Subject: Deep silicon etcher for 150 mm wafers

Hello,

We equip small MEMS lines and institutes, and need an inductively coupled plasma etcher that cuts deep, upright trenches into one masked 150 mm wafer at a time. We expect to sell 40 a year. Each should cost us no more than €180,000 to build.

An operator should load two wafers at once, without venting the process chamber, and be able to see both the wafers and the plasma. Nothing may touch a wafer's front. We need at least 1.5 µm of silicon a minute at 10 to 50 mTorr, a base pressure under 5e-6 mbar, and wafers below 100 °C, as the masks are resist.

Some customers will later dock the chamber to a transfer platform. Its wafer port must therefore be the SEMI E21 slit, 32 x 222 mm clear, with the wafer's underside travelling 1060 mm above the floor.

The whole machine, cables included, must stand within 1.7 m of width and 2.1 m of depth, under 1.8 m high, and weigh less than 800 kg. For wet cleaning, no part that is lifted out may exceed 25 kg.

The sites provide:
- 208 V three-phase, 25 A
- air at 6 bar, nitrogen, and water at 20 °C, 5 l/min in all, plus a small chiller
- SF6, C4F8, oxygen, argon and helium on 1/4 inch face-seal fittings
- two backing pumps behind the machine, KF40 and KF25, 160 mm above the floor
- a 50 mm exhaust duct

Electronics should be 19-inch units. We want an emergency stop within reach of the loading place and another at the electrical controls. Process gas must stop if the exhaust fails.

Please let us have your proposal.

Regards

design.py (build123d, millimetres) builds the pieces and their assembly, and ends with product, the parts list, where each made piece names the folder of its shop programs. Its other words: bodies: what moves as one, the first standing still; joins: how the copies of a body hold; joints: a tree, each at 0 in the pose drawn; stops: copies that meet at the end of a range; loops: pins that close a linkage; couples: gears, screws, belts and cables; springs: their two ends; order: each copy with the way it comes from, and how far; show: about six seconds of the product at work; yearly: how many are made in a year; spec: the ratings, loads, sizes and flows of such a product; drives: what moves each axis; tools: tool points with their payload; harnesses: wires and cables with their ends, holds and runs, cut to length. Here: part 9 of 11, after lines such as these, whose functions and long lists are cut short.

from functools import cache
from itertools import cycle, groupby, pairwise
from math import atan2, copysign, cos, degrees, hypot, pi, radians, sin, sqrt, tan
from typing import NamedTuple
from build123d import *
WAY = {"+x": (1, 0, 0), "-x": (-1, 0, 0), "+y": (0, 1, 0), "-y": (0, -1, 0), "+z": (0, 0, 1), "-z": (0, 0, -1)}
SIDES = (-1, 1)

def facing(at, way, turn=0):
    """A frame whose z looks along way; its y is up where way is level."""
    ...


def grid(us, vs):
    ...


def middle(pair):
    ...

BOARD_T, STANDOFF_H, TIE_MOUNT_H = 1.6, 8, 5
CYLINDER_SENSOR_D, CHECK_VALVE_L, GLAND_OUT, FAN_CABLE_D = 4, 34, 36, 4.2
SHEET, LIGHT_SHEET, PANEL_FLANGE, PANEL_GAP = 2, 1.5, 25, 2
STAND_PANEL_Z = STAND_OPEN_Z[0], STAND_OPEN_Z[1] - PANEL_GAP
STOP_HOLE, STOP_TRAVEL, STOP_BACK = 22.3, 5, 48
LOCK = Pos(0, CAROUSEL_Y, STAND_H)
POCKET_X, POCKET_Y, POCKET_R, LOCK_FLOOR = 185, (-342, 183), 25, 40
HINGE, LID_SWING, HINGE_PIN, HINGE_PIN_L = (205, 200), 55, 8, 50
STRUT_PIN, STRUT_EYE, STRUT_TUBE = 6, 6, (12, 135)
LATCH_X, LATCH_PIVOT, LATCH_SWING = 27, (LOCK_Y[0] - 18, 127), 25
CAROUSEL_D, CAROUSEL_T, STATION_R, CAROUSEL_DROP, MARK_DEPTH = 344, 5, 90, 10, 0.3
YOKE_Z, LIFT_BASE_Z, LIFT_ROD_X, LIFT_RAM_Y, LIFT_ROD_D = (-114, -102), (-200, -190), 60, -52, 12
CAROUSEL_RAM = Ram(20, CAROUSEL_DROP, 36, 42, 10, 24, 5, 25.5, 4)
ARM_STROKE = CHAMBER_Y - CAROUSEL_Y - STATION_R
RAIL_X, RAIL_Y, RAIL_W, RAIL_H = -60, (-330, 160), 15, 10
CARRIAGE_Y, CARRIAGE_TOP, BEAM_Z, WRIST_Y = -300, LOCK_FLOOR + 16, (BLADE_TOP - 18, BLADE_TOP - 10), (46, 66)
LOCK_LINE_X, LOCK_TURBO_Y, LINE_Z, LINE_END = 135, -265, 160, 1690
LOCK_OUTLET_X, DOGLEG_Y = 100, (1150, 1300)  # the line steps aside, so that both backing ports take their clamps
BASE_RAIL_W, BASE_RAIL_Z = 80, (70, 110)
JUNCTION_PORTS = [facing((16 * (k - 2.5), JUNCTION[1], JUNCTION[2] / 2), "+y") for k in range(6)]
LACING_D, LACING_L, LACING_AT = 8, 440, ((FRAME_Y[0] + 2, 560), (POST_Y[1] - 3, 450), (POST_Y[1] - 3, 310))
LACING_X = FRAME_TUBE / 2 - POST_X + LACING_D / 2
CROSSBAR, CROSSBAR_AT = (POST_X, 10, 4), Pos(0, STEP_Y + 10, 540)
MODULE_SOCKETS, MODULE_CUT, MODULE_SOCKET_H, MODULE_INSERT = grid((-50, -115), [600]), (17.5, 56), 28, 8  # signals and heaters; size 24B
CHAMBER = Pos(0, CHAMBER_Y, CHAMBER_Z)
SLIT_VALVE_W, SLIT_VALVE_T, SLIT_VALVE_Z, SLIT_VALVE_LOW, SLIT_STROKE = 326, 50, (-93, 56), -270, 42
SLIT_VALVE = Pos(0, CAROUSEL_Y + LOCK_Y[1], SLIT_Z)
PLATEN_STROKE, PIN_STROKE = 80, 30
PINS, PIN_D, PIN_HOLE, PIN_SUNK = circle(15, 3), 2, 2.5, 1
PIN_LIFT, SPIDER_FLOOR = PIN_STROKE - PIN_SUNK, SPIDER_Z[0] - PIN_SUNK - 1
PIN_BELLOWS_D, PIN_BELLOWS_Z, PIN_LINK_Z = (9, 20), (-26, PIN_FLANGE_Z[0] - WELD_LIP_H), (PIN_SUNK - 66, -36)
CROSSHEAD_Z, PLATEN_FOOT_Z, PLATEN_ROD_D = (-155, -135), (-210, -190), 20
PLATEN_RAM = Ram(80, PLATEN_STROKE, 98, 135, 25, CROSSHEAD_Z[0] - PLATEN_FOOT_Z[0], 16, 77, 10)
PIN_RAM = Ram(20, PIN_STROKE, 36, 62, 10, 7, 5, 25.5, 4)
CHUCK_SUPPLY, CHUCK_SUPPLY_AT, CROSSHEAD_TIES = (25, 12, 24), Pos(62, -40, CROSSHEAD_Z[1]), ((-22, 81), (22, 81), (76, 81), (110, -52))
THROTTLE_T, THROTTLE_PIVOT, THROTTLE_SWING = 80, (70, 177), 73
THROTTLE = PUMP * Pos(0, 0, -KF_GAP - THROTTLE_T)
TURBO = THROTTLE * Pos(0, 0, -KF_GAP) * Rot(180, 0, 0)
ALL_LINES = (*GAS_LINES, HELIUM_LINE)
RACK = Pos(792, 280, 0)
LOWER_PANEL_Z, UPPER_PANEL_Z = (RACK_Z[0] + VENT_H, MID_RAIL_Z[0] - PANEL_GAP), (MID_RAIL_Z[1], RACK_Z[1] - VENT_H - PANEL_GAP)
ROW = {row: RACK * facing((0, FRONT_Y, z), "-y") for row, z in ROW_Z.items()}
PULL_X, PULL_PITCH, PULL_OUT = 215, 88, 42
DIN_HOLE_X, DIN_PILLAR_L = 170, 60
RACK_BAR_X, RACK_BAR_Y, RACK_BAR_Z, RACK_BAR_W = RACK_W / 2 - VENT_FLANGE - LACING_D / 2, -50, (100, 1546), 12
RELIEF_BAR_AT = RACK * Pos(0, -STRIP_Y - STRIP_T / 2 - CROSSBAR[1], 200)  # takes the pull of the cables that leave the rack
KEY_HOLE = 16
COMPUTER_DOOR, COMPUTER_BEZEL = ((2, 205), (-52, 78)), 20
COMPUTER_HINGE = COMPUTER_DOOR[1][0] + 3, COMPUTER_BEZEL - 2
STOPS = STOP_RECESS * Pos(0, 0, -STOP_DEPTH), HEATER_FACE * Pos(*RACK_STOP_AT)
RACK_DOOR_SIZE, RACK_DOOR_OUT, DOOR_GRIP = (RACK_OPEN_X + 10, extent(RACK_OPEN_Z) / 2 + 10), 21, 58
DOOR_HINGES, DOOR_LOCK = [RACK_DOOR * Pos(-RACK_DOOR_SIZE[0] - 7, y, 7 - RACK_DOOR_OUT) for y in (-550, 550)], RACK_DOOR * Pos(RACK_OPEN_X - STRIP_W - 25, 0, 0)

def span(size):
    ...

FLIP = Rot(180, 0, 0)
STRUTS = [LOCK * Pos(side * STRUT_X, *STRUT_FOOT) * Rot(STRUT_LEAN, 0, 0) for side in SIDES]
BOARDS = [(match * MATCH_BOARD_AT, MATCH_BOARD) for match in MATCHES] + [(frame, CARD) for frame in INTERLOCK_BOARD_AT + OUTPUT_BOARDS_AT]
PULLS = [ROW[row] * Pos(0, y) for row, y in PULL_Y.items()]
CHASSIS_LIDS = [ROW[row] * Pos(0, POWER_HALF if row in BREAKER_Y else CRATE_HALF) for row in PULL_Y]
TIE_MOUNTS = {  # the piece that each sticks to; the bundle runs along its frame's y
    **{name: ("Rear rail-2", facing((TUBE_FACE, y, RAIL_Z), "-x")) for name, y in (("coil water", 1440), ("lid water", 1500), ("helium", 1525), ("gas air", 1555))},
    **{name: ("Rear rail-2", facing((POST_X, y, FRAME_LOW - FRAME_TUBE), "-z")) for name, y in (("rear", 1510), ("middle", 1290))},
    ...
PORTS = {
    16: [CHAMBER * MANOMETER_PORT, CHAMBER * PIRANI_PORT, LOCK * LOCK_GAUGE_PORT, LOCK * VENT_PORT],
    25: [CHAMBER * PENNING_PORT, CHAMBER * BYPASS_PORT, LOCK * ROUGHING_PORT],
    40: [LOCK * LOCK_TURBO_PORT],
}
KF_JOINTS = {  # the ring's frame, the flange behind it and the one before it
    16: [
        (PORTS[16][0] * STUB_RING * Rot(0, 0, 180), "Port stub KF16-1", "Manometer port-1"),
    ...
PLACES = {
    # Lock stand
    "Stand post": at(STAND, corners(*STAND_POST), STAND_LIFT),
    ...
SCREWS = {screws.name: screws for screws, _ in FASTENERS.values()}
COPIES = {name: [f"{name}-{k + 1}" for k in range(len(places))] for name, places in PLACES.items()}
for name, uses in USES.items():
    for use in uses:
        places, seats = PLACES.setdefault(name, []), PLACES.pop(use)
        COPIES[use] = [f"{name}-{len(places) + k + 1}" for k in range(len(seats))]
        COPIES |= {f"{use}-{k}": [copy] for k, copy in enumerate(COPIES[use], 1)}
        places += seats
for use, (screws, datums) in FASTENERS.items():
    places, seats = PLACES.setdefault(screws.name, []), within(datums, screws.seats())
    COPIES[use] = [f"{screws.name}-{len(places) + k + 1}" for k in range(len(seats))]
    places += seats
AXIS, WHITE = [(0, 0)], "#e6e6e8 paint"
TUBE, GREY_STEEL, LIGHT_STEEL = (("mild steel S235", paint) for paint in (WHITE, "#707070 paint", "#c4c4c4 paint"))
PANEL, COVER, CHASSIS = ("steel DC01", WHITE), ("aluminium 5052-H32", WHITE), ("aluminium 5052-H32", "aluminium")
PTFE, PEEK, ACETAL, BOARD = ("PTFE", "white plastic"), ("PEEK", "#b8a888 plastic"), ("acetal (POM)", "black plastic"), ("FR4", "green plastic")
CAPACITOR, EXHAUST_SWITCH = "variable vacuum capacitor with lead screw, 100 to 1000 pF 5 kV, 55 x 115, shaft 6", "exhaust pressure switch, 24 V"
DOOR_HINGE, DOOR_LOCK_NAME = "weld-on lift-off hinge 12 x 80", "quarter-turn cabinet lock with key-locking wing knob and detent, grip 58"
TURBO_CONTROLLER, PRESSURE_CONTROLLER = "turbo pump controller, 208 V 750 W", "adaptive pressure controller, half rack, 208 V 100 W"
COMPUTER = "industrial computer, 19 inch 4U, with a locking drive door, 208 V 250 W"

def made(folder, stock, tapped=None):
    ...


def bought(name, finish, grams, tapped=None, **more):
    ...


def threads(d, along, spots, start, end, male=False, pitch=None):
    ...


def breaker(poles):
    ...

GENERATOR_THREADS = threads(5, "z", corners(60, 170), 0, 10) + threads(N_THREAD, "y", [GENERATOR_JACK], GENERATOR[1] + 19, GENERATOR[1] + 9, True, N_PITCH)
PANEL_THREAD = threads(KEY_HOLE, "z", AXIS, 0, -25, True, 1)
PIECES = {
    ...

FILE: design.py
    "Exhaust switch": bought(EXHAUST_SWITCH, "#383838 plastic", 60, threads(3, "z", grid([0], span(20)), 0, 8)),
    "Gas box socket": bought("snap-in signal socket 16 x 16", "black plastic", 10, material="PA6"),
    # Rack
    "Rack upright": made("rack_upright", TUBE),
    "Rack beam": made("rack_beam", TUBE),
    "Vent rail": made("vent_rail", PANEL),
    "Rack mid rail": made("rack_mid_rail", TUBE),
    "Rack roof": made("rack_roof", PANEL),
    "Rack floor": made("rack_floor", PANEL),
    "Rack strip": made("rack_strip", TUBE),
    "Rack lacing bar": made("rack_lacing_bar", TUBE),
    "Runner": made("runner", TUBE),
    "Lower rack panel": made("lower_rack_panel", PANEL),
    "Upper rack panel": made("upper_rack_panel", PANEL),
    "Rack latch": bought("small flush panel latch, opened by a key, with M6 draw screw", "black plastic", 15, threads(6, "z", AXIS, -PANEL_FLANGE, -PANEL_FLANGE - 8, True)),
    "Rack door": made("rack_door", PANEL),
    "Door hinge pin": bought(DOOR_HINGE, WHITE, 44, material="mild steel S235"),
    "Door hinge socket": bought(DOOR_HINGE, WHITE, 30, material="mild steel S235"),
    "Door lock body": bought(DOOR_LOCK_NAME, "chrome", 60, threads(KEY_HOLE, "z", AXIS, 0, -DOOR_GRIP, True, 1)),
    "Door lock knob": bought(DOOR_LOCK_NAME, "chrome", 40),
    "Door lock cam": bought(DOOR_LOCK_NAME, "zinc steel", 20),
    "Generator shelf": made("generator_shelf", PANEL),
    "Coil generator": bought("RF generator 13.56 MHz 1000 W, half rack, 208 V", "aluminium", 13000, GENERATOR_THREADS),
    "Platen generator": bought("RF generator 13.56 MHz 30 and 300 W, half rack, 208 V", "aluminium", 9000, GENERATOR_THREADS),
    "Mains front": made("mains_front", COVER),
    "Branch front": made("branch_front", COVER),
    "Heater crate front": made("heater_crate_front", COVER),
    "Turbo front": made("turbo_front", COVER),
    "Spare front": made("spare_front", COVER),
    "Pressure front": made("pressure_front", COVER),
    "Control crate front": made("control_crate_front", COVER),
    "Generator front": made("generator_front", COVER),
    "Power chassis": made("power_chassis", CHASSIS),
    "Crate chassis": made("crate_chassis", CHASSIS),
    "Chassis lid": made("chassis_lid", CHASSIS),
    "Rack handle": bought("bow handle, M5 at 88", "black plastic", 45, threads(5, "z", grid([0], span(PULL_PITCH / 2)), 0, 12)),
    "Key strap": bought("cable tie 7.6 wide", "white plastic", 1, material="PA6"),
    "Key ring": bought("split key ring 20", "stainless", 1),
    "Key": bought("key of a 16 mm key switch", "stainless", 3),
    "DIN rail": bought("top-hat rail 35 x 7.5, 356 long", "zinc steel", 120),
    "DIN pillar": bought("hexagon spacer M4 x 60", "zinc steel", 20, threads(4, "z", AXIS, 0, 12) + threads(4, "z", AXIS, DIN_PILLAR_L, DIN_PILLAR_L - 12)),
    "Three pole breaker": bought(breaker(3), "white plastic", 300),
    "Three pole toggle": bought(breaker(3), "black plastic", 4),
    "Two pole breaker": bought(breaker(2), "white plastic", 200),
    "Two pole toggle": bought(breaker(2), "black plastic", 3),
    "One pole breaker": bought(breaker(1), "white plastic", 100),
    "One pole toggle": bought(breaker(1), "black plastic", 1),
    "Comb busbar": bought("insulated comb busbar, three phases, 15 pins for the breakers' screw clamps, 63 A", "grey plastic", 110),
    "Main contactor": bought("DIN rail contactor 3-pole 32 A, coil 24 V, with rail clip", "grey plastic", 850),
    "Main isolator": bought("snap-in switch disconnector 3-pole 32 A with padlockable handle", "red plastic", 190),
    "Mains terminals": bought("DIN rail terminal block, three ways and seven for earth, 6 mm2, with rail clip", "grey plastic", 260),
    "Control supply": bought("DIN rail power supply 24 V 600 W, with rail clip", "aluminium", 1400),
    "Safety relay": bought("DIN rail safety relay, two channels, four 6 A make contacts, 24 V, with rail clip", "yellow plastic", 190),
    "Stepper driver": bought("DIN rail stepper driver 24 V 3 A, RS-485, home and enable inputs, with rail clip", "black plastic", 220),
    "Control terminals": bought("DIN rail distribution block for 24 V and 0 V, 2 x 18 ways, 4 mm2, a 4 A blade fuse in each outgoing 24 V way, with rail clip", "grey plastic", 120),
    "Green lamp": bought("snap-in indicator 18 x 18, green, 208 V", "#2f7058 plastic", 8, material="PC"),
    "Reset button": bought("snap-in lit push button 18 x 18, yellow, 24 V", "#f0b818 plastic", 10, material="PC"),
    "Key plate": made("key_plate", COVER),
    "Lid heater plate": made("lid_heater_plate", COVER),
    "Hour meter plate": made("hour_meter_plate", COVER),
    "Wall heater plate": made("wall_heater_plate", COVER),
    "Line heater plate": made("line_heater_plate", COVER),
    "Stop plate": made("stop_plate", COVER),
    "Wide blank plate": made("wide_blank_plate", COVER),
    "Blank plate": made("blank_plate", COVER),
    "Service plate": made("service_plate", COVER),
    "Temperature controller": bought("snap-in temperature controller 48 x 48, 208 V, 5 A output", "black plastic", 120, material="ABS"),
    "Small temperature controller": bought("snap-in temperature controller 48 x 24, 208 V, 3 A output", "black plastic", 90, material="ABS"),
    "Hour meter": bought("snap-in hour meter 34 x 17, 24 V", "#6f7c78 plastic", 20, material="ABS"),
    "Rocker switch": bought("snap-in rocker breaker 22 x 42, 250 V 6 A", "black plastic", 30, material="PA6"),
    "Small switch": bought("snap-in push switch 12 x 12, 24 V", "black plastic", 3, material="PA6"),
    "Key switch": bought("key switch 16 mm, 24 V", "chrome", 35, PANEL_THREAD),
    "Service socket": bought("round service socket 16 mm, 6 pins", "chrome", 30, PANEL_THREAD),
    "Test socket": bought("round test socket 16 mm, 3 pins", "chrome", 20, PANEL_THREAD),
    "Panel nut": bought("ring nut M16 x 1", "zinc steel", 5, threads(KEY_HOLE, "z", AXIS, 0, 4, pitch=1)),
    "Data socket": bought("snap-in serial socket with dust cover", "white plastic", 8, material="PA6"),
    "Green grip": bought("finger-grip handle, M4 at 76", "#1c8468 plastic", 25, threads(4, "z", grid(span(38), [0]), 0, 10)),
    "Turbo controller": bought(TURBO_CONTROLLER, "black plastic", 6000),
    "Turbo display": bought(TURBO_CONTROLLER, "#6c705c plastic", 1),
    "Turbo selector plate": bought(TURBO_CONTROLLER, "aluminium", 6),
    "Pressure controller": bought(PRESSURE_CONTROLLER, WHITE, 2400),
    "Pressure keypad": bought(PRESSURE_CONTROLLER, "#3c3c3c plastic", 40),
    "Computer case": bought(COMPUTER, WHITE, 14000),
    "Computer pane": bought(COMPUTER, "#202020 plastic", 20),
    "Computer door": bought(COMPUTER, WHITE, 110),
    "Computer door pane": bought(COMPUTER, "#181818 plastic", 30),
    "Interlock board": made("interlock_board", BOARD),
    "Output board": made("output_board", BOARD),
}


# ======== How they are joined, move and go together ========
def each(*names):
    """All copies of the pieces named; a copy's own name stands for itself."""
    return [copy for name in names for copy in COPIES.get(name, [name])]


def some(name, *numbers):
    return [COPIES[name][k - 1] for k in numbers]


def share(name, k, of=2):
    """The copies that belong to the k-th of several like units."""
    size = len(COPIES[name]) // of
    return each(name)[(k - 1) * size : k * size]


def place(copy):
    name, _, number = copy.rpartition("-")
    return PLACES[name][int(number) - 1]


def origin(frame):
    return [round(size, 3) for size in frame.position]


def heading(frame):
    return [round(size, 5) + 0.0 for size in frame.z_axis.direction]


def pairs(first, second, how):
    return [[a, b, how] for a, b in zip(first, second, strict=True)]


def onto(copies, base, how):
    return [[copy, base, how] for copy in copies]


def put(way, *names, travel=300, **more):
    return {"put": each(*names), "from": WAY[way] if isinstance(way, str) else way, "travel": travel, **more}


def first(*names):
    return {"put": each(*names)}


def one_by_one(way, *names, **more):
    return [put(way, copy, **more) for copy in each(*names)]


def driven_in(*names, travel=100):
    """Screws, and all else that goes in along its own axis: one step for each piece and direction."""
    ways = {}
    for k, (name, alike) in enumerate(groupby(each(*names), lambda copy: copy.rpartition("-")[0])):
        for copy in alike:
            ways.setdefault((k, SCREWS[name].length + 5 if name in SCREWS else travel, *heading(place(copy))), []).append(copy)
    return [put(way, *copies, travel=reach) for (_, reach, *way), copies in ways.items()]


def led_in(path, *names):
    return {"put": each(*names), "path": path}


def group(name, *steps):
    return {"group": name, "steps": list(steps)}


def mounts_on(*bases):
    return [mount for mount, (base, _) in zip(each("Tie mount"), TIE_MOUNTS.values()) if base in bases]


def hung(copy, foot):
    """A panel is stood over its pegs and swung upright."""
    x, y, _ = origin(place(copy))
    side = heading(place(copy))[0]
    return put([side, 0, 1], copy, travel=100, turn={"at": [x, y, foot], "axis": [0, side, 0], "angle": 30})


def stub_on(size, k):
    way, count = heading(PORTS[size][k - 1]), len(PORTS[size])
    return [put(way, f"Stub seal KF{size}-{k}"), put(way, f"Port stub KF{size}-{k}"), *driven_in(*share(f"Stub screw KF{size}", k, count))]


def ring_on(size, k):
    return put(heading(KF_JOINTS[size][k - 1][0]), f"Centring ring KF{size}-{k}", f"Centring seal KF{size}-{k}", travel=30)


def clamp_on(size, k):
    """The two jaws close over the flanges from either side."""
    frame = KF_JOINTS[size][k - 1][0]
    return [put(heading(frame * facing((0, 0, 0), way)), f"Clamp {jaw} KF{size}-{k}", travel={16: 16, 25: 25, 40: 100}[size]) for way, jaw in (("-y", "jaw"), ("+y", "nut jaw"))]


def flanged_on(size, k, *names):
    frame, _, copy = KF_JOINTS[size][k - 1]
    return [ring_on(size, k), put(heading(frame), *names or [copy], travel=30), *clamp_on(size, k)]


def joint(name, kind, on, moves, frame, reach=None, **more):
    return {"name": name, "type": kind, "on": on, "moves": moves, "at": origin(frame), "axis": heading(frame), **({"range": reach} if reach else {}), **more}


def drive(name, case, output, rated, peak, speed):
    return {"joint": name, "by": [case, output], "rated": rated, "peak": peak, "speed": speed}


def air_drive(name, cylinder, ram, speed):
    pulls = pi / 4 * (ram.bore**2 - ram.rod**2) * AIR_BAR / 10
    return drive(name, f"{cylinder} case-1", f"{cylinder} rod-1", round(0.85 * pulls), round(pulls), speed)


def mate(copy, name, frame):
    return [copy, name, origin(frame), heading(frame)]


def flow(fluid, bar, inlet, outlet, bore):
    return {"of": fluid, "bar": bar, "in": origin(inlet), "out": origin(outlet), "bore": bore}


AIR_BAR = 6
TUNERS = "coil load", "coil tune", "platen load", "platen tune"
TUNER_SHAFTS = [f"{kind} shaft-{k}" for k in (1, 2) for kind in ("Load capacitor", "Capacitor")]
BODIES = {
    "frame": [],
    "lid": each("Lock lid", "Lock window", "Window frame", "Window seal", "Window screw", "Lid catch", "Catch screw", "Hinge pin", "Strut pin-3", "Strut pin-4"),
    "latch": each("Lid latch"),
    **{f"gas spring {part} {k}": [f"Gas spring {part}-{k}"] for k in (1, 2) for part in ("tube", "rod")},
    "carousel yoke": each("Carousel yoke", "Carousel ball bush", "Carousel cylinder rod", "Yoke screw", "Lock motor case-1", "Carousel motor screw"),
    "carousel": each("Carousel", "Carousel shaft", "Carousel screw", "Lock coupling-1", "Lock motor shaft-1", "Wafer-1"),
    "arm": each("Arm carriage", "Arm riser", "Riser screw", "Arm blade", "Blade screw", "Belt clamp", "Belt clamp screw"),
    "arm pulley": each("Drive pulley", "Feedthrough shaft", "Lock coupling-2", "Lock motor shaft-2"),
    "arm idler": each("Idler pulley"),
    "slit gate": each("Slit valve gate"),
    "platen": each("Platen base", "Platen insulator", "Platen shield", "Lower electrode", "Upper electrode", "Coolant tube", "Chuck", "Edge ring", "Platen stem", "Pin flange", "Pin bellows")
    + each("Platen pillar", "Platen ball bush", "Crosshead", "Platen cylinder rod", "Pin cylinder case", "Insulator seal", "Stem seal", "Pin flange seal")
    + each("Electrode screw", "Shield screw", "Pin flange screw", "Pillar screw", "Pin cylinder screw", "Cylinder sensor-2", "Chuck base", "Chuck electrode", "Chuck contact")
    + each("Chuck supply", "Chuck supply screw", "Feed rod", "Feed screw", "Feed screen", "Feed screen screw", "RF jack-4", *share("RF jack screw", 2), "RF angle plug-3")
    + each("RF can", "RF can floor", "RF break"),
    "lift pins": each("Lift rod", "Pin spider", "Spider screw", "Lift pin", "Pin link", "Pin cylinder rod", "Wafer-2"),
    "throttle gate": each("Throttle gate"),
    "turbo rotor": each("Turbo rotor"),
    **{f"fan {k}": [f"Fan rotor-{k}"] for k in (1, 2)},
    **{name: [TUNER_SHAFTS[k - 1], f"Tuning coupling-{k}", f"Tuning motor shaft-{k}"] for k, name in enumerate(TUNERS, 1)},
    **{f"stop button {k}": [f"Stop button head-{k}"] for k in (1, 2)},
    "computer door": each("Computer door", "Computer door pane"),
    "rack door": each("Rack door", "Door hinge socket", "Door lock body", "Panel nut-5"),
    "door cam": each("Door lock knob", "Door lock cam"),
}

JOINS = [
    # Lock stand, MIG welded
    *pairs(each("Stand cross rail") * 2, some("Stand post", 1, 2, 1, 2, 3, 4, 3, 4), "weld"),
    *pairs(each("Stand side rail") * 2, some("Stand post", 1, 3, 1, 3, 2, 4, 2, 4), "weld"),
    *pairs(some("Foot plate", 1, 2, 3, 4) * 2, some("Stand side rail", 1, 1, 2, 2) + some("Stand cross rail", 1, 2, 1, 2), "weld"),
    *pairs(each("Latch keeper"), some("Stand side rail", 3, 3, 4, 4) + each("Upper rail", "Rack mid rail") + some("Vent rail", 3, 4), "weld"),
    # Process stand, MIG welded
    *[join for rail in each("Base rail") for join in onto(each("Front sill", "Rear sill"), rail, "weld")],

    *pairs(each("Frame post", "Rear post"), each("Base rail") * 3, "weld"),
    *pairs(each("Frame post", "Rear post"), each("Upper rail", "Upper rail", "Rear rail"), "weld"),
    *pairs(each("Rear rail"), some("Frame post", 3, 4), "weld"),
    *pairs(some("Frame tie", 1, 1, 2, 2), each("Upper rail", "Rear rail"), "weld"),
    *pairs(each("Lacing bar") * 2, each("Frame post-1", "Rear post-1", "Rear post-1") + each("Frame post-3") * 3, "weld"),
    *onto(some("Frame post", 3, 4), "Lacing crossbar-1", "weld"),
    *pairs(each("Gap guard"), some("Frame post", 1, 2), "weld"),
    *pairs(each("Tie mount"), [copy for copy, _ in TIE_MOUNTS.values()], "glue"),
    *pairs(each("Anchor lug", "Jack bush", "Base rail cap"), some("Base rail", 1, 1, 2, 2) * 2 + each("Front sill", "Front sill", "Base rail"), "weld"),
    *pairs(each("Bracket rib", "Bracket back", "Bracket socket"), each("Bracket base") * 3, "weld"),
    *pairs(each("Service rail leg", "Service rail end"), each("Rear rail") * 2, "weld"),
    *pairs(each("Service rail leg", "Service rail end", "Service rail cap"), each("Service rail") * 3, "weld"),
    *onto(["Base rail-1", "Duct tab-1"], "Service duct-1", "weld"),
    ["Duct tab-1", "Rear rail-1", "weld"],
    *pairs(each("Jack screw"), each("Bracket base"), "rests"),
    *onto(each("Duct cap"), "Service duct-1", "press"),
    *pairs(each("Flush pull"), each("Left process panel", "Right process panel"), "snap"),
    *pairs(each("Bed dowel"), each("Bearer") * 2, "press"),
    *onto(each("Adapter dowel"), "Chamber-1", "press"),
    # Load lock
    *onto(each("Hinge pin", "Strut pin-3", "Strut pin-4"), "Lock lid-1", "press"),
    *pairs(each("Strut pin-1", "Strut pin-2"), each("Strut bracket"), "press"),
    *onto(each("Carousel bush", "Shaft seal"), "Carousel hub-1", "press"),
    *onto(each("Carousel ball bush"), "Carousel yoke-1", "glue"),  # with retaining compound
    *onto(each("Arm stop"), "Lock body-1", "press"),
    *pairs(each("Lock coupling") * 2, each("Lock motor shaft", "Carousel shaft", "Feedthrough shaft"), "clamp"),
    ["Drive pulley-1", "Feedthrough shaft-1", "clamp"],
    ["Wafer-1", "Carousel-1", "rests"],  # at the rear station the blade takes it off and carries it to the pins
    # Platen: bellows are laser welded to their lips, the electrode is vacuum brazed, the chuck's plates are bonded with glass and its base with silicone
    ["Platen bellows-1", "Bellows flange-1", "weld"],  # its upper end is welded to the platen base likewise
    ["Pin bellows-1", "Pin flange-1", "weld"],  # its lower end is welded to the lift rod likewise
    *onto(each("Upper electrode", "Coolant tube", "Feed rod"), "Lower electrode-1", "braze"),
    *pairs(each("RF break"), each("Coolant tube"), "crimp"),  # compression ferrules
    ["RF can floor-1", "RF can-1", "weld"],  # the pillars draw the can tight between platen base and crosshead
    *onto(each("Chuck", "Chuck electrode"), "Chuck base-1", "glue"),
    *onto(each("Chuck base", "Chuck contact"), "Upper electrode-1", "glue"),
    *pairs(each("Cylinder sensor"), each("Platen cylinder case", "Pin cylinder case", "Carousel cylinder case", "Platen cylinder case"), "clamp"),
    ["Edge ring-1", "Upper electrode-1", "rests"],
    *onto(each("Lift pin"), "Pin spider-1", "glue"),  # with ceramic cement
    *[["Wafer-2", pin, "rests"] for pin in each("Lift pin")],  # it stays on the chuck when the pins sink under its face
    *onto(each("Platen ball bush"), "Crosshead-1", "glue"),  # with retaining compound
    # Vacuum and gas lines, orbital welded
    *onto(each("Weld flange KF40"), "Foreline-1", "weld"),
    *pairs(each("Weld flange KF25"), each("Bypass line", "Line bellows-1", "Line bellows-3", "Lock line", "Weld tee"), "weld"),
    *pairs(some("Line bellows", 1, 2, 2, 3), each("Bypass line", "Lock line", "Weld tee", "Weld tee"), "weld"),
    *[[f"Clamp {jaw} KF{size}-{k}", flange, "clamp"] for size, joints in KF_JOINTS.items() for k, (_, *flanges) in enumerate(joints, 1) for flange in flanges for jaw in ("jaw", "nut jaw")],
    *pairs(some("Face seal stub", 1, 2, 3, 4, 6), each("Gas manifold") * 4 + each("Gas inlet block"), "weld"),
    *onto(["Gas manifold-1", "Face seal nut-1"], "Gas pipe-1", "weld"),
    ["Purge valve-1", "Gas manifold-1", "weld"],
    *onto(each("Heater mat"), "Pump box-1", "glue"),
    ["Water channel lid-1", "Top plate-1", "stir"],
    ["Gas box hood-1", "Gas box door-1", "weld"],
    ["Exhaust spigot-1", "Gas box hood-1", "weld"],
    ["Gas box socket-1", "Gas box-1", "snap"],
    *pairs(each("Large grommet"), each("Rear panel", "Rear panel", "Gas box", "Stand back panel", "Stand back panel"), "snap"),
    # Matching units
    *pairs(each("Small grommet"), some("Match box", 1, 1, 1, 1, 2, 2), "snap"),
    *pairs(each("Input strap", "Series coil"), some("RF jack", 1, 2, 3), "solder"),
    *pairs(each("Tuning coupling") * 2, each(*TUNER_SHAFTS, "Tuning motor shaft"), "clamp"),
    *pairs(each("Standoff"), [board for board in each("Match board", "Interlock board", "Output board") for _ in range(4)], "snap"),
    *onto(some("Coil clamp", 1, 3), "Coil-1", "clamp"),
    *onto(each("Coil elbow"), "Coil-1", "crimp"),  # compression ferrules
    # Rack, MIG welded
    *pairs(each("Rack upright") * 2, some("Rack beam", 1, 1, 3, 3, 2, 2, 4, 4), "weld"),
    *pairs(each("Vent rail", "Rack mid rail") * 2, some("Rack upright", 1, 2) * 3 + some("Rack upright", 3, 4) * 3, "weld"),
    *pairs(each("Vent rail"), each("Rack floor", "Rack floor", "Rack roof", "Rack roof"), "weld"),
    *pairs(each("Rack strip"), each("Rack upright"), "weld"),
    *onto(some("Rack strip", 3, 4), "Lacing crossbar-2", "weld"),
    *pairs(each("Runner") * 2, some("Rack strip", 1, 2, 1, 2, 3, 4, 3, 4), "weld"),
    *onto(some("Foot plate", 5, 6, 7, 8), "Rack floor-1", "weld"),
    *pairs(some("Foot plate", 5, 6, 7, 8), some("Rack beam", 1, 3, 1, 3), "weld"),
    *onto(each("Door hinge pin"), "Rack upright-4", "weld"),
    *onto(each("Door hinge socket"), "Rack door-1", "weld"),
    *onto(each("Three pole breaker")[:6], "DIN rail-1", "clamp"),
    *onto(each("Three pole breaker-7", "Two pole breaker", "One pole breaker"), "DIN rail-2", "clamp"),
    *onto(each("Main contactor", "Mains terminals"), "DIN rail-3", "clamp"),
    ["Main isolator-1", "Power chassis-1", "snap"],
    *onto(each("Control supply", "Safety relay", "Stepper driver", "Control terminals"), "DIN rail-4", "clamp"),
    ["Key strap-1", "Rack handle-6", "tie"],
    *onto(each("Key strap", "Key"), "Key ring-1", "linked"),
    *pairs(each("Comb busbar"), some("Three pole breaker", 2, 7), "clamp"),
    *pairs(each("Rack lacing bar") * 3, each("Vent rail", "Rack mid rail"), "weld"),
    *pairs(each("Green lamp", "Reset button"), each("Mains front") * 3 + each("Branch front") * 3, "snap"),
    *pairs(each("Temperature controller", "Small temperature controller", "Rocker switch"), each("Lid heater plate") + each("Wall heater plate", "Line heater plate") * 2, "snap"),
    *onto(["Hour meter-1", "Small switch-1"], "Hour meter plate-1", "snap"),
    *onto(each("Hour meter-2", "Data socket"), "Service plate-1", "snap"),
]

JOINTS = [
    joint("latch", "hinge", "frame", "latch", LOCK * facing((0, *LATCH_PIVOT), "+x"), [0, LATCH_SWING], holds_by=["Latch washer-1", "Lid latch-1"]),
    joint("lid", "hinge", "frame", "lid", LOCK * facing((0, *HINGE), "-x"), [0, LID_SWING], after={"latch": LATCH_SWING}),
    *[joint(f"gas spring swing {k}", "hinge", "frame", f"gas spring tube {k}", strut * facing((0, 0, 0), "+x"), [-1, 10]) for k, strut in enumerate(STRUTS, 1)],
    *[joint(f"gas spring {k}", "slide", f"gas spring tube {k}", f"gas spring rod {k}", strut * Pos(0, 0, STRUT_TUBE[1]), [-53, 3]) for k, strut in enumerate(STRUTS, 1)],
    joint("carousel lift", "slide", "frame", "carousel yoke", LOCK * Pos(0, 0, YOKE_Z[0]), [-CAROUSEL_DROP, 0]),
    joint("carousel", "hinge", "carousel yoke", "carousel", LOCK * Pos(0, 0, YOKE_Z[0]), [0, 180]),
    joint("slit gate", "slide", "frame", "slit gate", SLIT_VALVE * facing((0, SLIT_VALVE_T / 2, 0), "-z"), [0, SLIT_STROKE]),
    joint("arm", "slide", "frame", "arm", LOCK * facing((RAIL_X, CARRIAGE_Y, LOCK_FLOOR + RAIL_H), "+y"), [0, ARM_STROKE], after={"slit gate": SLIT_STROKE}),
    joint("arm pulley", "hinge", "frame", "arm pulley", place("Drive pulley-1")),
    joint("arm idler", "hinge", "frame", "arm idler", place("Idler pulley-1")),
    joint("platen", "slide", "frame", "platen", CHAMBER * Pos(0, 0, CROSSHEAD_Z[0]), [0, PLATEN_STROKE]),
    joint("lift pins", "slide", "platen", "lift pins", CHAMBER * Pos(0, 0, PIN_LINK_Z[0]), [-PIN_SUNK, PIN_LIFT]),
    joint("throttle", "hinge", "frame", "throttle gate", THROTTLE * Pos(*THROTTLE_PIVOT), [0, THROTTLE_SWING]),
    joint("turbo", "hinge", "frame", "turbo rotor", TURBO),
    *[joint(f"fan {k}", "hinge", "frame", f"fan {k}", place(f"Fan rotor-{k}")) for k in (1, 2)],
    *[joint(name, "hinge", "frame", name, place(f"Tuning coupling-{k}")) for k, name in enumerate(TUNERS, 1)],  # a capacitor has ten turns between its own stops
    *[joint(f"stop button {k}", "slide", "frame", f"stop button {k}", stop * FLIP, [0, STOP_TRAVEL], holds_by=[f"Stop button body-{k}", f"Stop button head-{k}"]) for k, stop in enumerate(STOPS, 1)],
    joint("computer door", "hinge", "frame", "computer door", ROW["computer"] * facing((middle(COMPUTER_DOOR[0]), *COMPUTER_HINGE), "+x"), [0, 90], holds_by=["Computer case-1", "Computer door-1"]),
    joint("rack door", "hinge", "frame", "rack door", DOOR_HINGES[0] * facing((0, 0, 0), "-y"), [0, 147], after={"door lock": 90}, holds_by="hand", lifts_off=True),
    joint("door lock", "hinge", "rack door", "door cam", DOOR_LOCK, [0, 90], holds_by=["Door lock body-1", "Door lock cam-1"]),
]

DRIVES = [
    air_drive("carousel lift", "Carousel cylinder", CAROUSEL_RAM, 20),
    drive("carousel", "Lock motor case-1", "Lock motor shaft-1", 0.9, 1.2, 60),
    drive("slit gate", "Slit valve body-1", "Slit valve gate-1", 500, 600, 42),
    drive("arm", "Lock motor case-2", "Lock motor shaft-2", 70, 94, 150),
    air_drive("platen", "Platen cylinder", PLATEN_RAM, 30),
    air_drive("lift pins", "Pin cylinder", PIN_RAM, 20),
    drive("throttle", "Throttle body-1", "Throttle gate-1", 8, 12, 90),
    drive("turbo", "Turbo case-1", "Turbo rotor-1", 0.2, 0.3, 216000),
    *[drive(f"fan {k}", f"Fan case-{k}", f"Fan rotor-{k}", 0.05, 0.08, 16800) for k in (1, 2)],
    *[drive(name, f"Tuning motor case-{k}", f"Tuning motor shaft-{k}", 0.3, 0.4, 720) for k, name in enumerate(TUNERS, 1)],
]


def process_stand_steps():
    brackets = [step for k in (1, 2, 3, 4) for step in (group(f"bracket {k}", first(f"Bracket base-{k}"), *one_by_one("+z", f"Bracket socket-{k}", f"Bracket back-{k}", f"Bracket rib-{k}")), put("-z", f"@bracket {k}", travel=70))]
    return [
        first("Base rail-1"), put("+x", "Front sill", "Rear sill"), put("+x", "Base rail-2"), put("-y", "Base rail cap"), put("-z", "Anchor lug"), put("+z", "Jack bush"), put("+z", "Frame post", "Rear post"),
        put("+z", "Rear rail"), put("+z", "Upper rail"), put("+z", "Frame tie"), put("+x", "Lacing bar"), put("+y", "Lacing crossbar-1"), put("-y", "Gap guard"), *driven_in("Latch keeper-5", "Latch keeper-6"),
        put("+z", "Service rail leg", "Service rail end"), put("+z", "Service rail"), put("+z", "Service rail cap"), put("-x", "Service duct"), put("+z", "Duct tab"),
        *driven_in("Duct cap", "Panel switch", "Process peg", "Earth stud-2", *some("Junction box", 1, 3, 4), *some("Junction screw", 1, 2, 5, 6, 7, 8)), put("-z", "Jack screw", "Front foot"),
        *brackets, *[led_in([[-60 * side, 0, 0], [0, 0, -100]], *share("Lug screw", k)) for k, side in enumerate(SIDES, 1)],
        group("bed", first("Bed bar-1"), put("+x", "Bearer"), put("+x", "Bed bar-2"), *driven_in("Bed dowel", "Bearer screw")),
        put("+z", "@bed"), *driven_in("Bed screw"), *driven_in(*some("Tie mount", 1, 2, 3, 4, 7, 8, 9, 10), travel=150), led_in([[-30, 0, 0], [0, 0, 300]], "Tie mount-21"), put("+x", *some("Tie mount", 5, 6)),
    ]


def chamber_steps():
    return [
        group("pin lift", first("Pin flange"), put("-z", "Pin bellows"), put("-z", "Lift rod")),
        group("stem", first("Platen stem"), put("-z", "Pin flange seal"), put("-z", "@pin lift"), *driven_in("Pin flange screw"), put("+z", "Pin spider"), *driven_in("Spider screw"), put("+z", "Lift pin", "Stem seal")),
        group("chuck", first("Chuck base"), put("+z", "Chuck electrode"), put("+z", "Chuck")),
        group("brazed electrode", first("Lower electrode"), put("-z", "Coolant tube", "Feed rod"), put("+z", "Upper electrode")),
        group("electrode", first("@brazed electrode"), put("+z", "@chuck"), put("-z", "Chuck contact"), put("-z", "@stem"), put("-z", "Insulator seal-2")),
        group(
            "platen", first("Bellows flange"), *one_by_one("+z", "Platen bellows", "Platen base", "Insulator seal-1", "Platen insulator", "@electrode"), *driven_in("Electrode screw"),
            put("+z", "Platen shield"), *driven_in("Shield screw"), put("-z", "RF break"), put("-z", "Platen pillar"), put("-z", "Pin link"),
        ),
        group("chamber", first("Chamber"), *driven_in("Cartridge heater", "Thermal cut-out", "Thermocouple-2", "Earth stud-3", "Passage plug", travel=150), *stub_on(16, 1), *stub_on(16, 2), *stub_on(25, 1), *stub_on(25, 2)),
        put("+z", "@chamber"), put("-z", "Chamber screw", travel=60), put("+z", "Bellows seal"), put("+z", "@platen"), put("-z", "Bellows screw"), put("+z", "Edge ring"), put("+z", "Wafer-2"),
        group("RF can", first("RF can"), put("-z", "RF can floor")), put("-z", "@RF can", travel=250),
        put("-z", "Platen guide rod"), put("-z", "Feed screen", travel=160), *driven_in("RF jack-4", *share("RF jack screw", 2), travel=40), put("-z", "Feed screw", travel=150),
        group("crosshead", first("Crosshead"), put("-z", "Platen ball bush"), put("+z", "Pin cylinder case", "Pin cylinder rod"), *driven_in("Pin cylinder screw", "Cylinder sensor-2", "Chuck supply", "Chuck supply screw")),
        put("-z", "@crosshead"), put("-z", "Pillar screw", "Feed screen screw", travel=150),
        group("platen cylinder", first("Platen lift base"), put("-z", "Platen cylinder case", "Platen cylinder rod"), *driven_in("Platen cylinder screw", "Pilot check valve"), *one_by_one("-z", *some("Cylinder sensor", 4, 1))),
        led_in([[0, 0, -70], [0, -400, 0]], "@platen cylinder"), *driven_in("Platen foot screw"),
        *one_by_one("-x", "Viewport seal", "Viewport glass", "Viewport washer", "Viewport flange"), led_in([[-30, 0, 0], [0, 0, 300]], "Left chamber cover"), led_in([[30, 0, 0], [0, 0, 300]], "Right chamber cover"),
        *driven_in("Viewport screw", "Chamber cover screw", "Far cover screw"),
        group("slit valve", first("Slit adapter"), put("-y", "Slit seal-1"), put("-y", "Slit valve body", "Slit valve gate"), *driven_in("Slit valve screw"), put("+y", "Slit seal-2")),
        *driven_in("Adapter dowel"), put("-y", "@slit valve"), *driven_in("Adapter screw"),
    ]


def line(name, tube, *flanges):
    return group(name, first(tube), *[put(heading(place(flange) * FLIP), flange) for flange in flanges])


def pumping_steps():
    return [
        group("pump box", first("Pump box"), *driven_in("Heater mat", "Dump elbow"), put("-z", "Centring ring ISO200-1", "Centring seal ISO200-1", "Outer ring ISO200-1"), put("-z", "Throttle body", "Throttle gate"), *one_by_one("+z", "Throttle screw", travel=40)),
        put("+y", "Duct seal"), led_in([[0, 4, 0], [0, 0, 500]], "@pump box"), *driven_in("Pump box screw"),
        put("-z", "Centring ring ISO200-2", "Centring seal ISO200-2", "Outer ring ISO200-2"), led_in([[0, 0, -150], [0, 500, 0]], "Turbo case", "Turbo rotor"), *one_by_one("-z", "Turbo screw", travel=150), *driven_in(*some("Water elbow", 3, 4)),
        *flanged_on(40, 1), line("bypass line", "Bypass line", "Line bellows-1", *some("Weld flange KF25", 1, 2)),
        group("bypass", first("Angle valve KF25-1"), *flanged_on(25, 4, "@bypass line"), *flanged_on(25, 5)),
        ring_on(40, 2), ring_on(25, 3), led_in([[0, 0, -80], [-60, 0, 0], [0, 0, -700]], "@bypass"), *clamp_on(40, 2), *clamp_on(25, 3),
        line("foreline", "Foreline", *each("Weld flange KF40")), ring_on(40, 3), led_in([[0, 0, -6], [-20, 0, 0], [0, 400, 0]], "@foreline"), *clamp_on(40, 3),
        *flanged_on(16, 1, "Manometer port", "Manometer head"), *flanged_on(16, 2, "Pirani valve", "Pirani valve cap"), *flanged_on(16, 3),
        *flanged_on(25, 1, "Cold cathode valve", "Cold cathode valve cap"), *flanged_on(25, 2),
    ]


def board_steps(k, board):
    way = heading(BOARDS[k - 1][0])
    return [put(way, *share("Standoff", k, len(BOARDS))), put(way, board)]


def match_steps(k, path, grommets, *last):
    def own(*names):
        return [copy for name in names for copy in share(name, k)]

    pair = 2 * k - 1, 2 * k
    return [
        group(
            f"tuner {k}", first(*own("Capacitor wall")), put("-y", *own("Coil clamp"), ("Coil clamp-3", "Series coil clamp")[k - 1]),
            *[put("+y", *own(f"{kind} body", f"{kind} shaft")) for kind in ("Load capacitor", "Capacitor")],
            put("+y", *own("Input strap")), put("+z", *own("Earth strap")), *driven_in(*own("Capacitor screw", "Input strap screw", "Earth strap screw", "Tuning coupling")),
        ),
        group(f"tuning motors {k}", first(*own("Motor wall")), *[put("+y", f"Tuning motor case-{n}", f"Tuning motor shaft-{n}") for n in pair], *driven_in(*own("Tuning motor screw"))),
        group(
            f"match {k}", first(*own("Match box")), *board_steps(k, f"Match board-{k}"), led_in([[0, -20, 0], [0, 0, 200]], f"@tuning motors {k}"), led_in([[0, -18, 0], [0, 0, 200]], f"@tuner {k}"),
            *driven_in(*own("Motor wall screw", "Capacitor wall screw", "Earth wall screw")), put("+z", *own("RF sensor"), travel=80), *driven_in(f"RF jack-{k}", *own("RF sensor screw"), *grommets),
            put("+z", *own("Cover switch")), *driven_in(*own("Cover switch screw")),
        ),
        led_in(path, f"@match {k}"), put("+z", *own("Match foot screw")), *last,
    ]


def outlet_steps():
    return [
        group("outlet", first("Outlet plate"), *driven_in("RF jack-3", *share("RF jack screw", 1)), put("+y", "Series coil")),
        put("-y", "@outlet", travel=80), *driven_in("Outlet plate screw"), put("+z", "Series coil screw"), put("+z", "Match lid-2", travel=100), *driven_in(*share("Match lid screw", 2)),
    ]


def source_steps():
    fans = [step for k, way in ((1, "-x"), (2, "+x")) for step in (put(way, f"Fan case-{k}", f"Fan rotor-{k}"), put(way, f"Fan guard-{k}", f"Fan guard boss-{k}"))]
    return [
        group("source base", first("Source base"), put("+z", "Coil post"), put("+z", "Front flat", "Right flat", "Rear flat", "Left flat"), *driven_in("Coil post screw", "Flat screw")),
        put("+z", "Chamber seal"), put("+z", "@source base"), *driven_in("Source screw"),
        put("+z", "Coil"), put("+z", "Coil cap"), *driven_in("Coil cap screw"), put("+z", "Ceramic seal-1"), put("+z", "Ceramic cylinder"),
        group(
            "top plate", first("Top plate"), put("+z", "Water channel lid"), put("-z", "Showerhead"), put("-z", "Ceramic seal-2"),
            *driven_in("Showerhead screw", *some("Water elbow", 1, 2), "Thermocouple-1", *mounts_on("Top plate-1"), "Top handle", "Top handle screw", "Inlet seal"),
        ),
        put("+z", "@top plate"), *[put(heading(place(sheet) * Rot(0, 90, 0)), sheet) for sheet in each("Cover sheet", "Gland sheet")], put("+z", "Cover ring"),
        *driven_in("Cover sheet screw", "Cover ring screw", "Top plate screw", "Cover gland", "Fan plate", "Fan plate screw"), *fans,
        *driven_in("Fan screw", "Sight glass", "Sight frame", "Sight screw"),
    ]


def gas_steps():
    return [
        group("gas box", first("Gas box"), put("-y", "Exhaust switch"), *driven_in("Exhaust switch screw", "Gas box socket", "Large grommet-3", *mounts_on("Gas box-1"))),
        group(
            "gas lines", first("Gas manifold"), put("+x", *each("Face seal stub")[:4]), put("+y", "Purge valve"), put("+z", "Gas pipe"), put("-y", "Face seal nut-1"), put("-y", "Gas panel"), *driven_in("Manifold screw"),
            put("+x", *some("Gas valve", 6, 7, 8, 9)), put("+x", "Flow controller", "Helium controller"), *driven_in("Flow controller screw"), put("-x", "Helium valve"),
            put("-x", "Face seal stub-5"), put("+x", *each("Gas valve")[: len(ALL_LINES)]),
        ),
        put("+y", "@gas box"), put("+y", "@gas lines"), *driven_in("Gas box screw"), put("+x", "Gas filter"), put("+x", *each("Face seal nut")[1:]),
        group("gas inlet", first("Gas inlet block"), put("+y", "Face seal stub-6"), put("+z", "Pressure switch")),
        led_in([[0, -16, 0], [0, 0, 80]], "@gas inlet"), *driven_in("Inlet screw"),
    ]


def stop_button_steps(k):
    return [put("-y", f"Stop button disc-{k}"), put("-y", f"Stop button body-{k}", f"Stop button head-{k}"), put("+y", f"Stop button nut-{k}")]


def lock_steps():
    return [
        group(
            "lock stand", first("Stand post-1"), put("+y", *some("Stand side rail", 1, 3)), put("+y", "Stand post-2"), put("+x", "Stand cross rail"), put("+x", *some("Stand post", 3, 4)),
            put("+x", *some("Stand side rail", 2, 4)), put("-z", *some("Foot plate", 1, 2, 3, 4)), *driven_in(*some("Latch keeper", 1, 2, 3, 4)), put("-z", *some("Levelling foot", 1, 2, 3, 4)),
            put("+z", *share("Foot nut", 1)), put("+z", "Stand top"), put("+y", "Strut bracket"), *driven_in("Stand top screw", "Stand peg", "Strut bracket screw", "Earth stud-5", *mounts_on("Stand top-1")), put("+y", "Stand back panel"),
            *driven_in(*some("End panel screw", 3, 4, 5, 6), "Junction box-2", *share("Junction screw", 2, 4), *some("Large grommet", 4, 5)),
        ),
        put("-y", "@lock stand"),
        group("carousel hub", first("Carousel hub"), *driven_in("Carousel bush"), *one_by_one("+z", "Shaft seal", "Hub seal-1")),
        group("carousel yoke", first("Carousel yoke"), put("+z", "Carousel ball bush"), put("-z", "Lock motor case-1", "Lock motor shaft-1"), *driven_in("Carousel motor screw"), put("+z", "Lock coupling-1")),
        group("carousel cylinder", first("Carousel lift base"), put("+z", "Carousel cylinder case", "Carousel cylinder rod"), *driven_in("Carousel cylinder screw", "Cylinder sensor-3", *mounts_on("Carousel lift base-1")), put("+z", "@carousel yoke"), *driven_in("Yoke screw")),
        group(
            "lock", first("Lock body"), put("-z", "@carousel hub"), *driven_in("Hub screw"), put("+z", "Carousel shaft"), put("-z", "Carousel guide rod"), put("-z", "@carousel cylinder"),
            *driven_in("Lift base screw", "Optical sensor"), put("-z", "Hub seal-2"), put("-z", "Feedthrough housing", "Feedthrough shaft"), put("-z", "Lock coupling-2"), put("-z", "Motor stool"),
            *driven_in("Stool screw"), put("-z", "Lock motor case-2", "Lock motor shaft-2"), *driven_in("Arm motor screw"), *stub_on(16, 3), *stub_on(16, 4), *stub_on(25, 3), *stub_on(40, 1),
            put("+z", "Hinge bar"), *driven_in("Hinge bar screw", "Earth stud-1", "Lock slit seal"),
        ),
        led_in([[0, -30, 0], [0, 0, 450]], "@lock"), *driven_in("Lock slit screw", "Lock screw"),
        put("+z", "Arm rail", "Arm carriage"), put("+z", "Rail screw", aside={"Arm carriage-1": [0, 15, 0]}), *driven_in("Arm stop", "Idler slide", "Idler slide screw", "Idler post", "Idler pulley", "Idler screw", "Drive pulley"),
        {"put": each("Arm belt"), "in_place": "wound"}, put("+z", "Arm riser"), *driven_in("Riser screw"), led_in([[-4, 0, 0], [0, 0, 130]], "Belt clamp"), *driven_in("Belt clamp screw"),
        put("+z", "Arm blade"), *driven_in("Blade screw", "Carousel", "Carousel screw", "Wafer-1", "Side cover seal", "Lock side cover", "Side cover screw", "Lid seal"),
        group("lid", first("Lock lid"), *driven_in("Window seal", "Lock window", "Window frame", "Window screw"), put("-y", "Lid catch"), *driven_in("Catch screw")),
        *[put("+z", f"Gas spring tube-{k}", f"Gas spring rod-{k}") for k in (1, 2)], *driven_in("Strut pin-1", "Strut pin-2"), put("+z", "@lid"), *driven_in("Hinge pin", "Strut pin-3", "Strut pin-4"),
        put("-y", "Latch bracket"), *driven_in("Latch bracket screw"), put("-y", "Lid latch"), put("-z", "Latch washer", travel=30), *driven_in("Latch pivot screw", "Latch knob"),
        *flanged_on(16, 4), *flanged_on(16, 5), *flanged_on(25, 8),
        group("lock line", first("Lock line"), *one_by_one("+z", "Line bellows-2", "Weld tee", "Line bellows-3", "Weld flange KF25-3"), put("+y", "Weld flange KF25-4"), put("-y", "Weld flange KF25-5")),
        group("lock pump", first("Lock turbo"), *flanged_on(25, 6), put("+y", "Centring ring KF25-7", "Centring seal KF25-7"), put("+y", "@lock line"), *clamp_on(25, 7)),
        ring_on(40, 4), put("-z", "Lock gate valve"), led_in([[0, -45, 0], [-110, 0, 0], [0, 0, -60], [0, -400, 0]], "Clamp jaw KF40-4"), clamp_on(40, 4)[1], ring_on(40, 5), ring_on(25, 9),
        led_in([[0, 0, -10], [LOCK_LINE_X - LOCK_OUTLET_X, 0, 0], [0, -1750, 0]], "@lock pump"), *clamp_on(40, 5), *clamp_on(25, 9),
        led_in([[0, 36, 0], [0, 0, -100]], "Pipe cradle-1"), put("+z", "Pipe cradle-2"), put("+z", "Cradle screw", travel=115),
    ]


def panel_steps():
    return [
        group("front panel", first("Front panel"), *driven_in("Stop recess", "Stop recess screw"), *stop_button_steps(1)),
        put("-y", "@front panel"), *driven_in(*some("End panel screw", 1, 2, 7, 8)),
        group(
            "services", first("Rear panel"), put("-y", "Water manifold"), *driven_in("Manifold plug", "Flow switch", *each("Water elbow")[4:]), put("-y", "Valve island", "Air regulator"),
            *driven_in("Valve island screw", "Regulator screw", "Water manifold screw", "Module socket", "Module socket screw", *some("Large grommet", 1, 2)),
        ),
        put("+y", "@services"), *driven_in("Rear panel screw"), led_in([[0, 0, 5], [-400, 0, 0]], "Match lid-1"), *driven_in(*share("Match lid screw", 1)),
        group("gas door", first("Gas box door"), put("+y", "Gas box hood"), put("+x", "Exhaust spigot")),
        put("+y", "@gas door"), *driven_in("Gas door screw"),
        *[hung(panel, STAND_PANEL_Z[0]) for panel in each("Stand side panel")], *[hung(panel, BASE_RAIL_Z[1]) for panel in each("Left process panel", "Right process panel")],
        *driven_in("Panel latch", "Flush pull"),
    ]


def handle_steps(k):
    return driven_in(*share("Rack handle", k, len(PULLS)), *share("Pull screw", k, len(PULLS)))


def chassis_lid_steps(k):
    return [put("+z", f"Chassis lid-{k}"), *driven_in(*share("Chassis lid screw", k, len(CHASSIS_LIDS)))]


def power_unit_steps(k, front_panel, row, gear, lamps):
    return [
        group(f"breakers {k}", first(f"DIN rail-{k}"), *[put("+x", copy, copy.replace("breaker", "toggle"), travel=360) for copy in row], put("+z", f"Comb busbar-{k}"), *driven_in(*share("DIN pillar", k), *share("Front rail screw", k))),
        group(f"gear {k}", first(f"Power chassis-{k}"), *driven_in(f"DIN rail-{k + 2}", *share("Back rail screw", k)), *one_by_one("+x", *gear, travel=360)),
        group(
            f"power unit {k}", first(front_panel), *handle_steps(k), put("-y", *lamps), put("+y", f"@breakers {k}"), put("+y", f"@gear {k}"), *chassis_lid_steps(k),
            *driven_in(*share("DIN pillar screw", k), *share("Chassis screw", k)),
        ),
        put("-y", f"@power unit {k}"),
    ]


def rack_steps():
    return [
        first("Rack beam-1"), put("+y", *some("Rack upright", 1, 2)), put("+y", "Rack beam-2"), put("+y", *some("Rack strip", 1, 2)), put("+y", "Vent rail", "Rack mid rail", "Runner"),
        put("+y", "Rack lacing bar"), put("+y", "Rack floor", "Rack roof"), put("+y", *some("Foot plate", 5, 6, 7, 8)), put("+y", *some("Rack upright", 3, 4)), put("+y", *some("Rack beam", 3, 4)),
        put("+y", "Lacing crossbar-2"), put("+y", *some("Rack strip", 3, 4)), *driven_in(*some("Latch keeper", 7, 8, 9, 10)), *[put("+y", f"Door hinge pin-{k}") for k in (1, 2)], put("-z", *some("Levelling foot", 5, 6, 7, 8)),
        *[led_in([[0, 0, 30], [-100 * side, 0, 0], [0, 0, 300], [0, -700, 0]], *share("Foot nut", k, 4)) for k, side in enumerate(SIDES, 3)], *driven_in("Rack peg", "Earth stud-4"),
        group("generators", first("Generator shelf"), put("+z", "Coil generator", "Platen generator"), *driven_in("Generator screw")),
        put("-y", "@generators", travel=550), *driven_in("Shelf screw"), put("-y", "Generator front", "Spare front"),
        *power_unit_steps(1, "Mains front", each("Three pole breaker")[:6], ("Mains terminals", "Main contactor"), some("Green lamp", 1, 2, 3)),
        *driven_in("Main isolator"),
        *power_unit_steps(2, "Branch front", each("Three pole breaker-7", "Two pole breaker", "One pole breaker"), ("Control supply", "Safety relay", "Stepper driver", "Control terminals"), each("Green lamp-4", "Green lamp-5", "Reset button")),
        put("-y", "Computer case", "Computer pane", "Computer door", "Computer door pane", travel=500),
        group("key plate", first("Key plate"), put("-y", "Key switch-1"), put("+y", "Panel nut-1")),
        group("lid heater plate", first("Lid heater plate"), *driven_in("Green grip", "Grip screw")),
        group("stop plate", first("Stop plate"), *stop_button_steps(2), put("-y", "Key switch-2"), put("+y", "Panel nut-2")),
        group(
            "heater crate", first("Crate chassis-1"), *board_steps(3, "Interlock board"), put("-y", "Heater crate front"), *handle_steps(3),
            *one_by_one("-y", "@key plate", "@lid heater plate", "Hour meter plate", "Wall heater plate", "Line heater plate", "@stop plate"),
            *driven_in("Temperature controller", "Small temperature controller", "Hour meter-1", "Rocker switch", "Small switch"), *chassis_lid_steps(3), *driven_in(*share("Crate screw", 1)),
        ),
        group("service plate", first("Service plate"), put("-y", "Service socket", "Hour meter-2", "Data socket"), put("+y", "Panel nut-3")),
        group(
            "control crate", first("Crate chassis-2"), *[step for k in (1, 2, 3) for step in board_steps(k + 3, f"Output board-{k}")], put("-y", "Control crate front"), *handle_steps(4),
            *one_by_one("-y", "Wide blank plate", "Blank plate", "@service plate"), *chassis_lid_steps(4), *driven_in(*share("Crate screw", 2), "Control plate screw"),
        ),
        group("turbo controller", first("Turbo front"), put("-y", "Turbo controller", "Turbo display", "Turbo selector plate"), *driven_in("Turbo controller screw")),
        group("pressure controller", first("Pressure front"), put("-y", "Pressure controller", "Pressure keypad"), *driven_in("Pressure controller screw", "Test socket"), put("+y", "Panel nut-4")),
        *one_by_one("-y", "@heater crate", "@control crate", "@turbo controller", "@pressure controller"), *driven_in("Rack screw"), *rack_door_steps(),
        *[hung(panel, LOWER_PANEL_Z[0]) for panel in each("Lower rack panel")], *[hung(panel, UPPER_PANEL_Z[0]) for panel in each("Upper rack panel")], *driven_in("Rack latch"),
        group("keys", first("Key"), {"put": each("Key ring"), "in_place": "threaded"}), put("-y", "@keys"), {"put": each("Key strap"), "in_place": "tied"},
    ]


def rack_door_steps():
    return [
        group("rack door", first("Rack door"), put("+x", "Door hinge socket"), put("+y", "Door lock body", "Door lock knob"), put("-y", "Panel nut-5")),
        led_in([[0, 0, 35], [0, 200, 0]], "@rack door"), led_in([[0, -60, 0], [0, 0, -100], [-200, 0, 0]], "Door lock cam"),
    ]


# ======== Cables and hoses; a number in a run is a free length ========
def end(copy, by, frame, **more):
    """A cable's end; frame is counted from the copy's own."""
    return {"on": copy, "by": by, "at": origin(place(copy) * frame), "out": heading(place(copy) * frame), **more}


def junction(box, socket):
    return end(f"Junction box-{box}", "M8 4", JUNCTION_PORTS[socket], keyed="numbered sleeves", fitted_in_place=True)


def module_pins(socket, height, pitch=3, row="+x"):
    """A row of crimp contacts in the back of a socket on the rear panel."""
    return end(f"Module socket-{socket}", "ferrule", facing((0, height, -MODULE_INSERT), "-z"), row=WAY[row], pitch=pitch)


def signal_pins(row):
    return module_pins(1, SIGNAL_ROWS[row][0])


def terminals(copy, x, y, z, way, pitch, by="ferrule"):
    """A level row of terminals."""
    return end(copy, by, facing((x, y, z), way), row=WAY["+x"], pitch=pitch)


def cable(kind, d, nets, amps, start="a", stop="b", skip=0):
    """One cable, pin to pin; at its second end the first pins may be skipped."""
    cores = [[net, str(pin), str(pin + skip), colour, amps] for pin, (net, colour) in enumerate(zip(nets, CORE_COLOURS), 1)]
    return [{"kind": kind, "d": d, "from": start, "to": stop, **({"cores": cores} if cores else {"amps": amps})}]


def hose(kind, start="a", stop="b"):
    return [{"kind": kind, "d": HOSES[kind], "from": start, "to": stop}]


def twin_cable(net, amps):
    return cable("2x0.25 cable", FAN_CABLE_D, [f"{net} +24V", "0V"], amps)


def gauge_cable(net, amps):
    return cable("4x0.14 cable", 3.9, ["+24V", f"{net} signal", "0V", f"{net} common"], amps)


def switch_cable(net):
    return cable("2x0.25 cable", 4.2, ["+24V", net], 0.02)


def position_cable(net, *ends):
    return cable("4x0.14 chain cable", 3.9, ["+24V", f"{net} in", "0V", f"{net} out"], 0.02, *ends)


def bus_cable(amps, *ends):
    return cable("4x0.25 twisted pair chain cable", 4.6, BUS, amps, *ends)


def phases(net):
    return [f"{net} {phase}" for phase in ("A+", "A-", "B+", "B-")]


def feeder(net, count=2):
    return [f"{net} L{k}" for k in range(1, count + 1)]


def reading(gauge):
    return [f"{gauge} signal", f"{gauge} common"]


def positions(*rams):
    return [f"{ram} {way}" for ram in rams for way in ("in", "out")]


def stop_contacts(*sides):
    return [f"Stop {channel} {side}" for channel in (1, 2) for side in sides]


def tie(copy, spot, along):
    return {"tie": copy, "at": spot, "along": WAY[along]}


def laced(bar, y, radius):
    return tie(f"Lacing bar-{bar}", [LACING_X + LACING_D / 2 + radius, y, LACING_AT[bar - 1][1]], "+y")


def on_rack_bar(side, z, radius):
    return tie(f"Rack lacing bar-{1 + (side > 0)}", origin(RACK * Pos(side * (RACK_BAR_X - LACING_D / 2 - radius), RACK_BAR_Y, z)), "+z")


def behind_rack_bar(z, radius):
    return tie("Rack lacing bar-1", origin(RACK * Pos(-RACK_BAR_X, RACK_BAR_Y + RACK_BAR_W / 2 + radius, z)), "+z")


def on_crossbar(x, radius):
    return tie("Lacing crossbar-1", origin(CROSSBAR_AT * Pos(x, 0, CROSSBAR[2] + radius)), "+y")


def on_relief_bar(x, radius):
    return tie("Lacing crossbar-2", origin(RELIEF_BAR_AT * Pos(x - RACK.position.X, 0, CROSSBAR[2] + radius)), "+y")


def on_mount(name, radius):
    frame = TIE_MOUNTS[name][1] * facing((0, 0, TIE_MOUNT_H + radius), "+y")
    return {"tie": f"Tie mount-{list(TIE_MOUNTS).index(name) + 1}", "at": origin(frame), "along": heading(frame)}


def on_crosshead(k, radius):
    return tie("Crosshead-1", origin(CHAMBER * Pos(*CROSSHEAD_TIES[k], CROSSHEAD_Z[1] + radius)), "+y")


def lead(name, a, b, run, cables, after="@services", **holds):
    return {"name": name, "after": after, "ends": {"a": a, "b": b}, "holds": holds, "runs": [["a", *run, "b"]], "cables": cables}


def floor_way(lane, x):
    """Down behind the machine, and along the floor to the foot of the rack's door."""
    return [[-150 + 3 * lane, 1760 + lane, 540], [-100 + 3 * lane, 1780 + lane, 120], [60 + 3 * lane, 1790 + lane, 6], [x - 246, 1700 + lane, 6], [x, 1200, 6], [x, 800, 6], [x, 640, 130]]
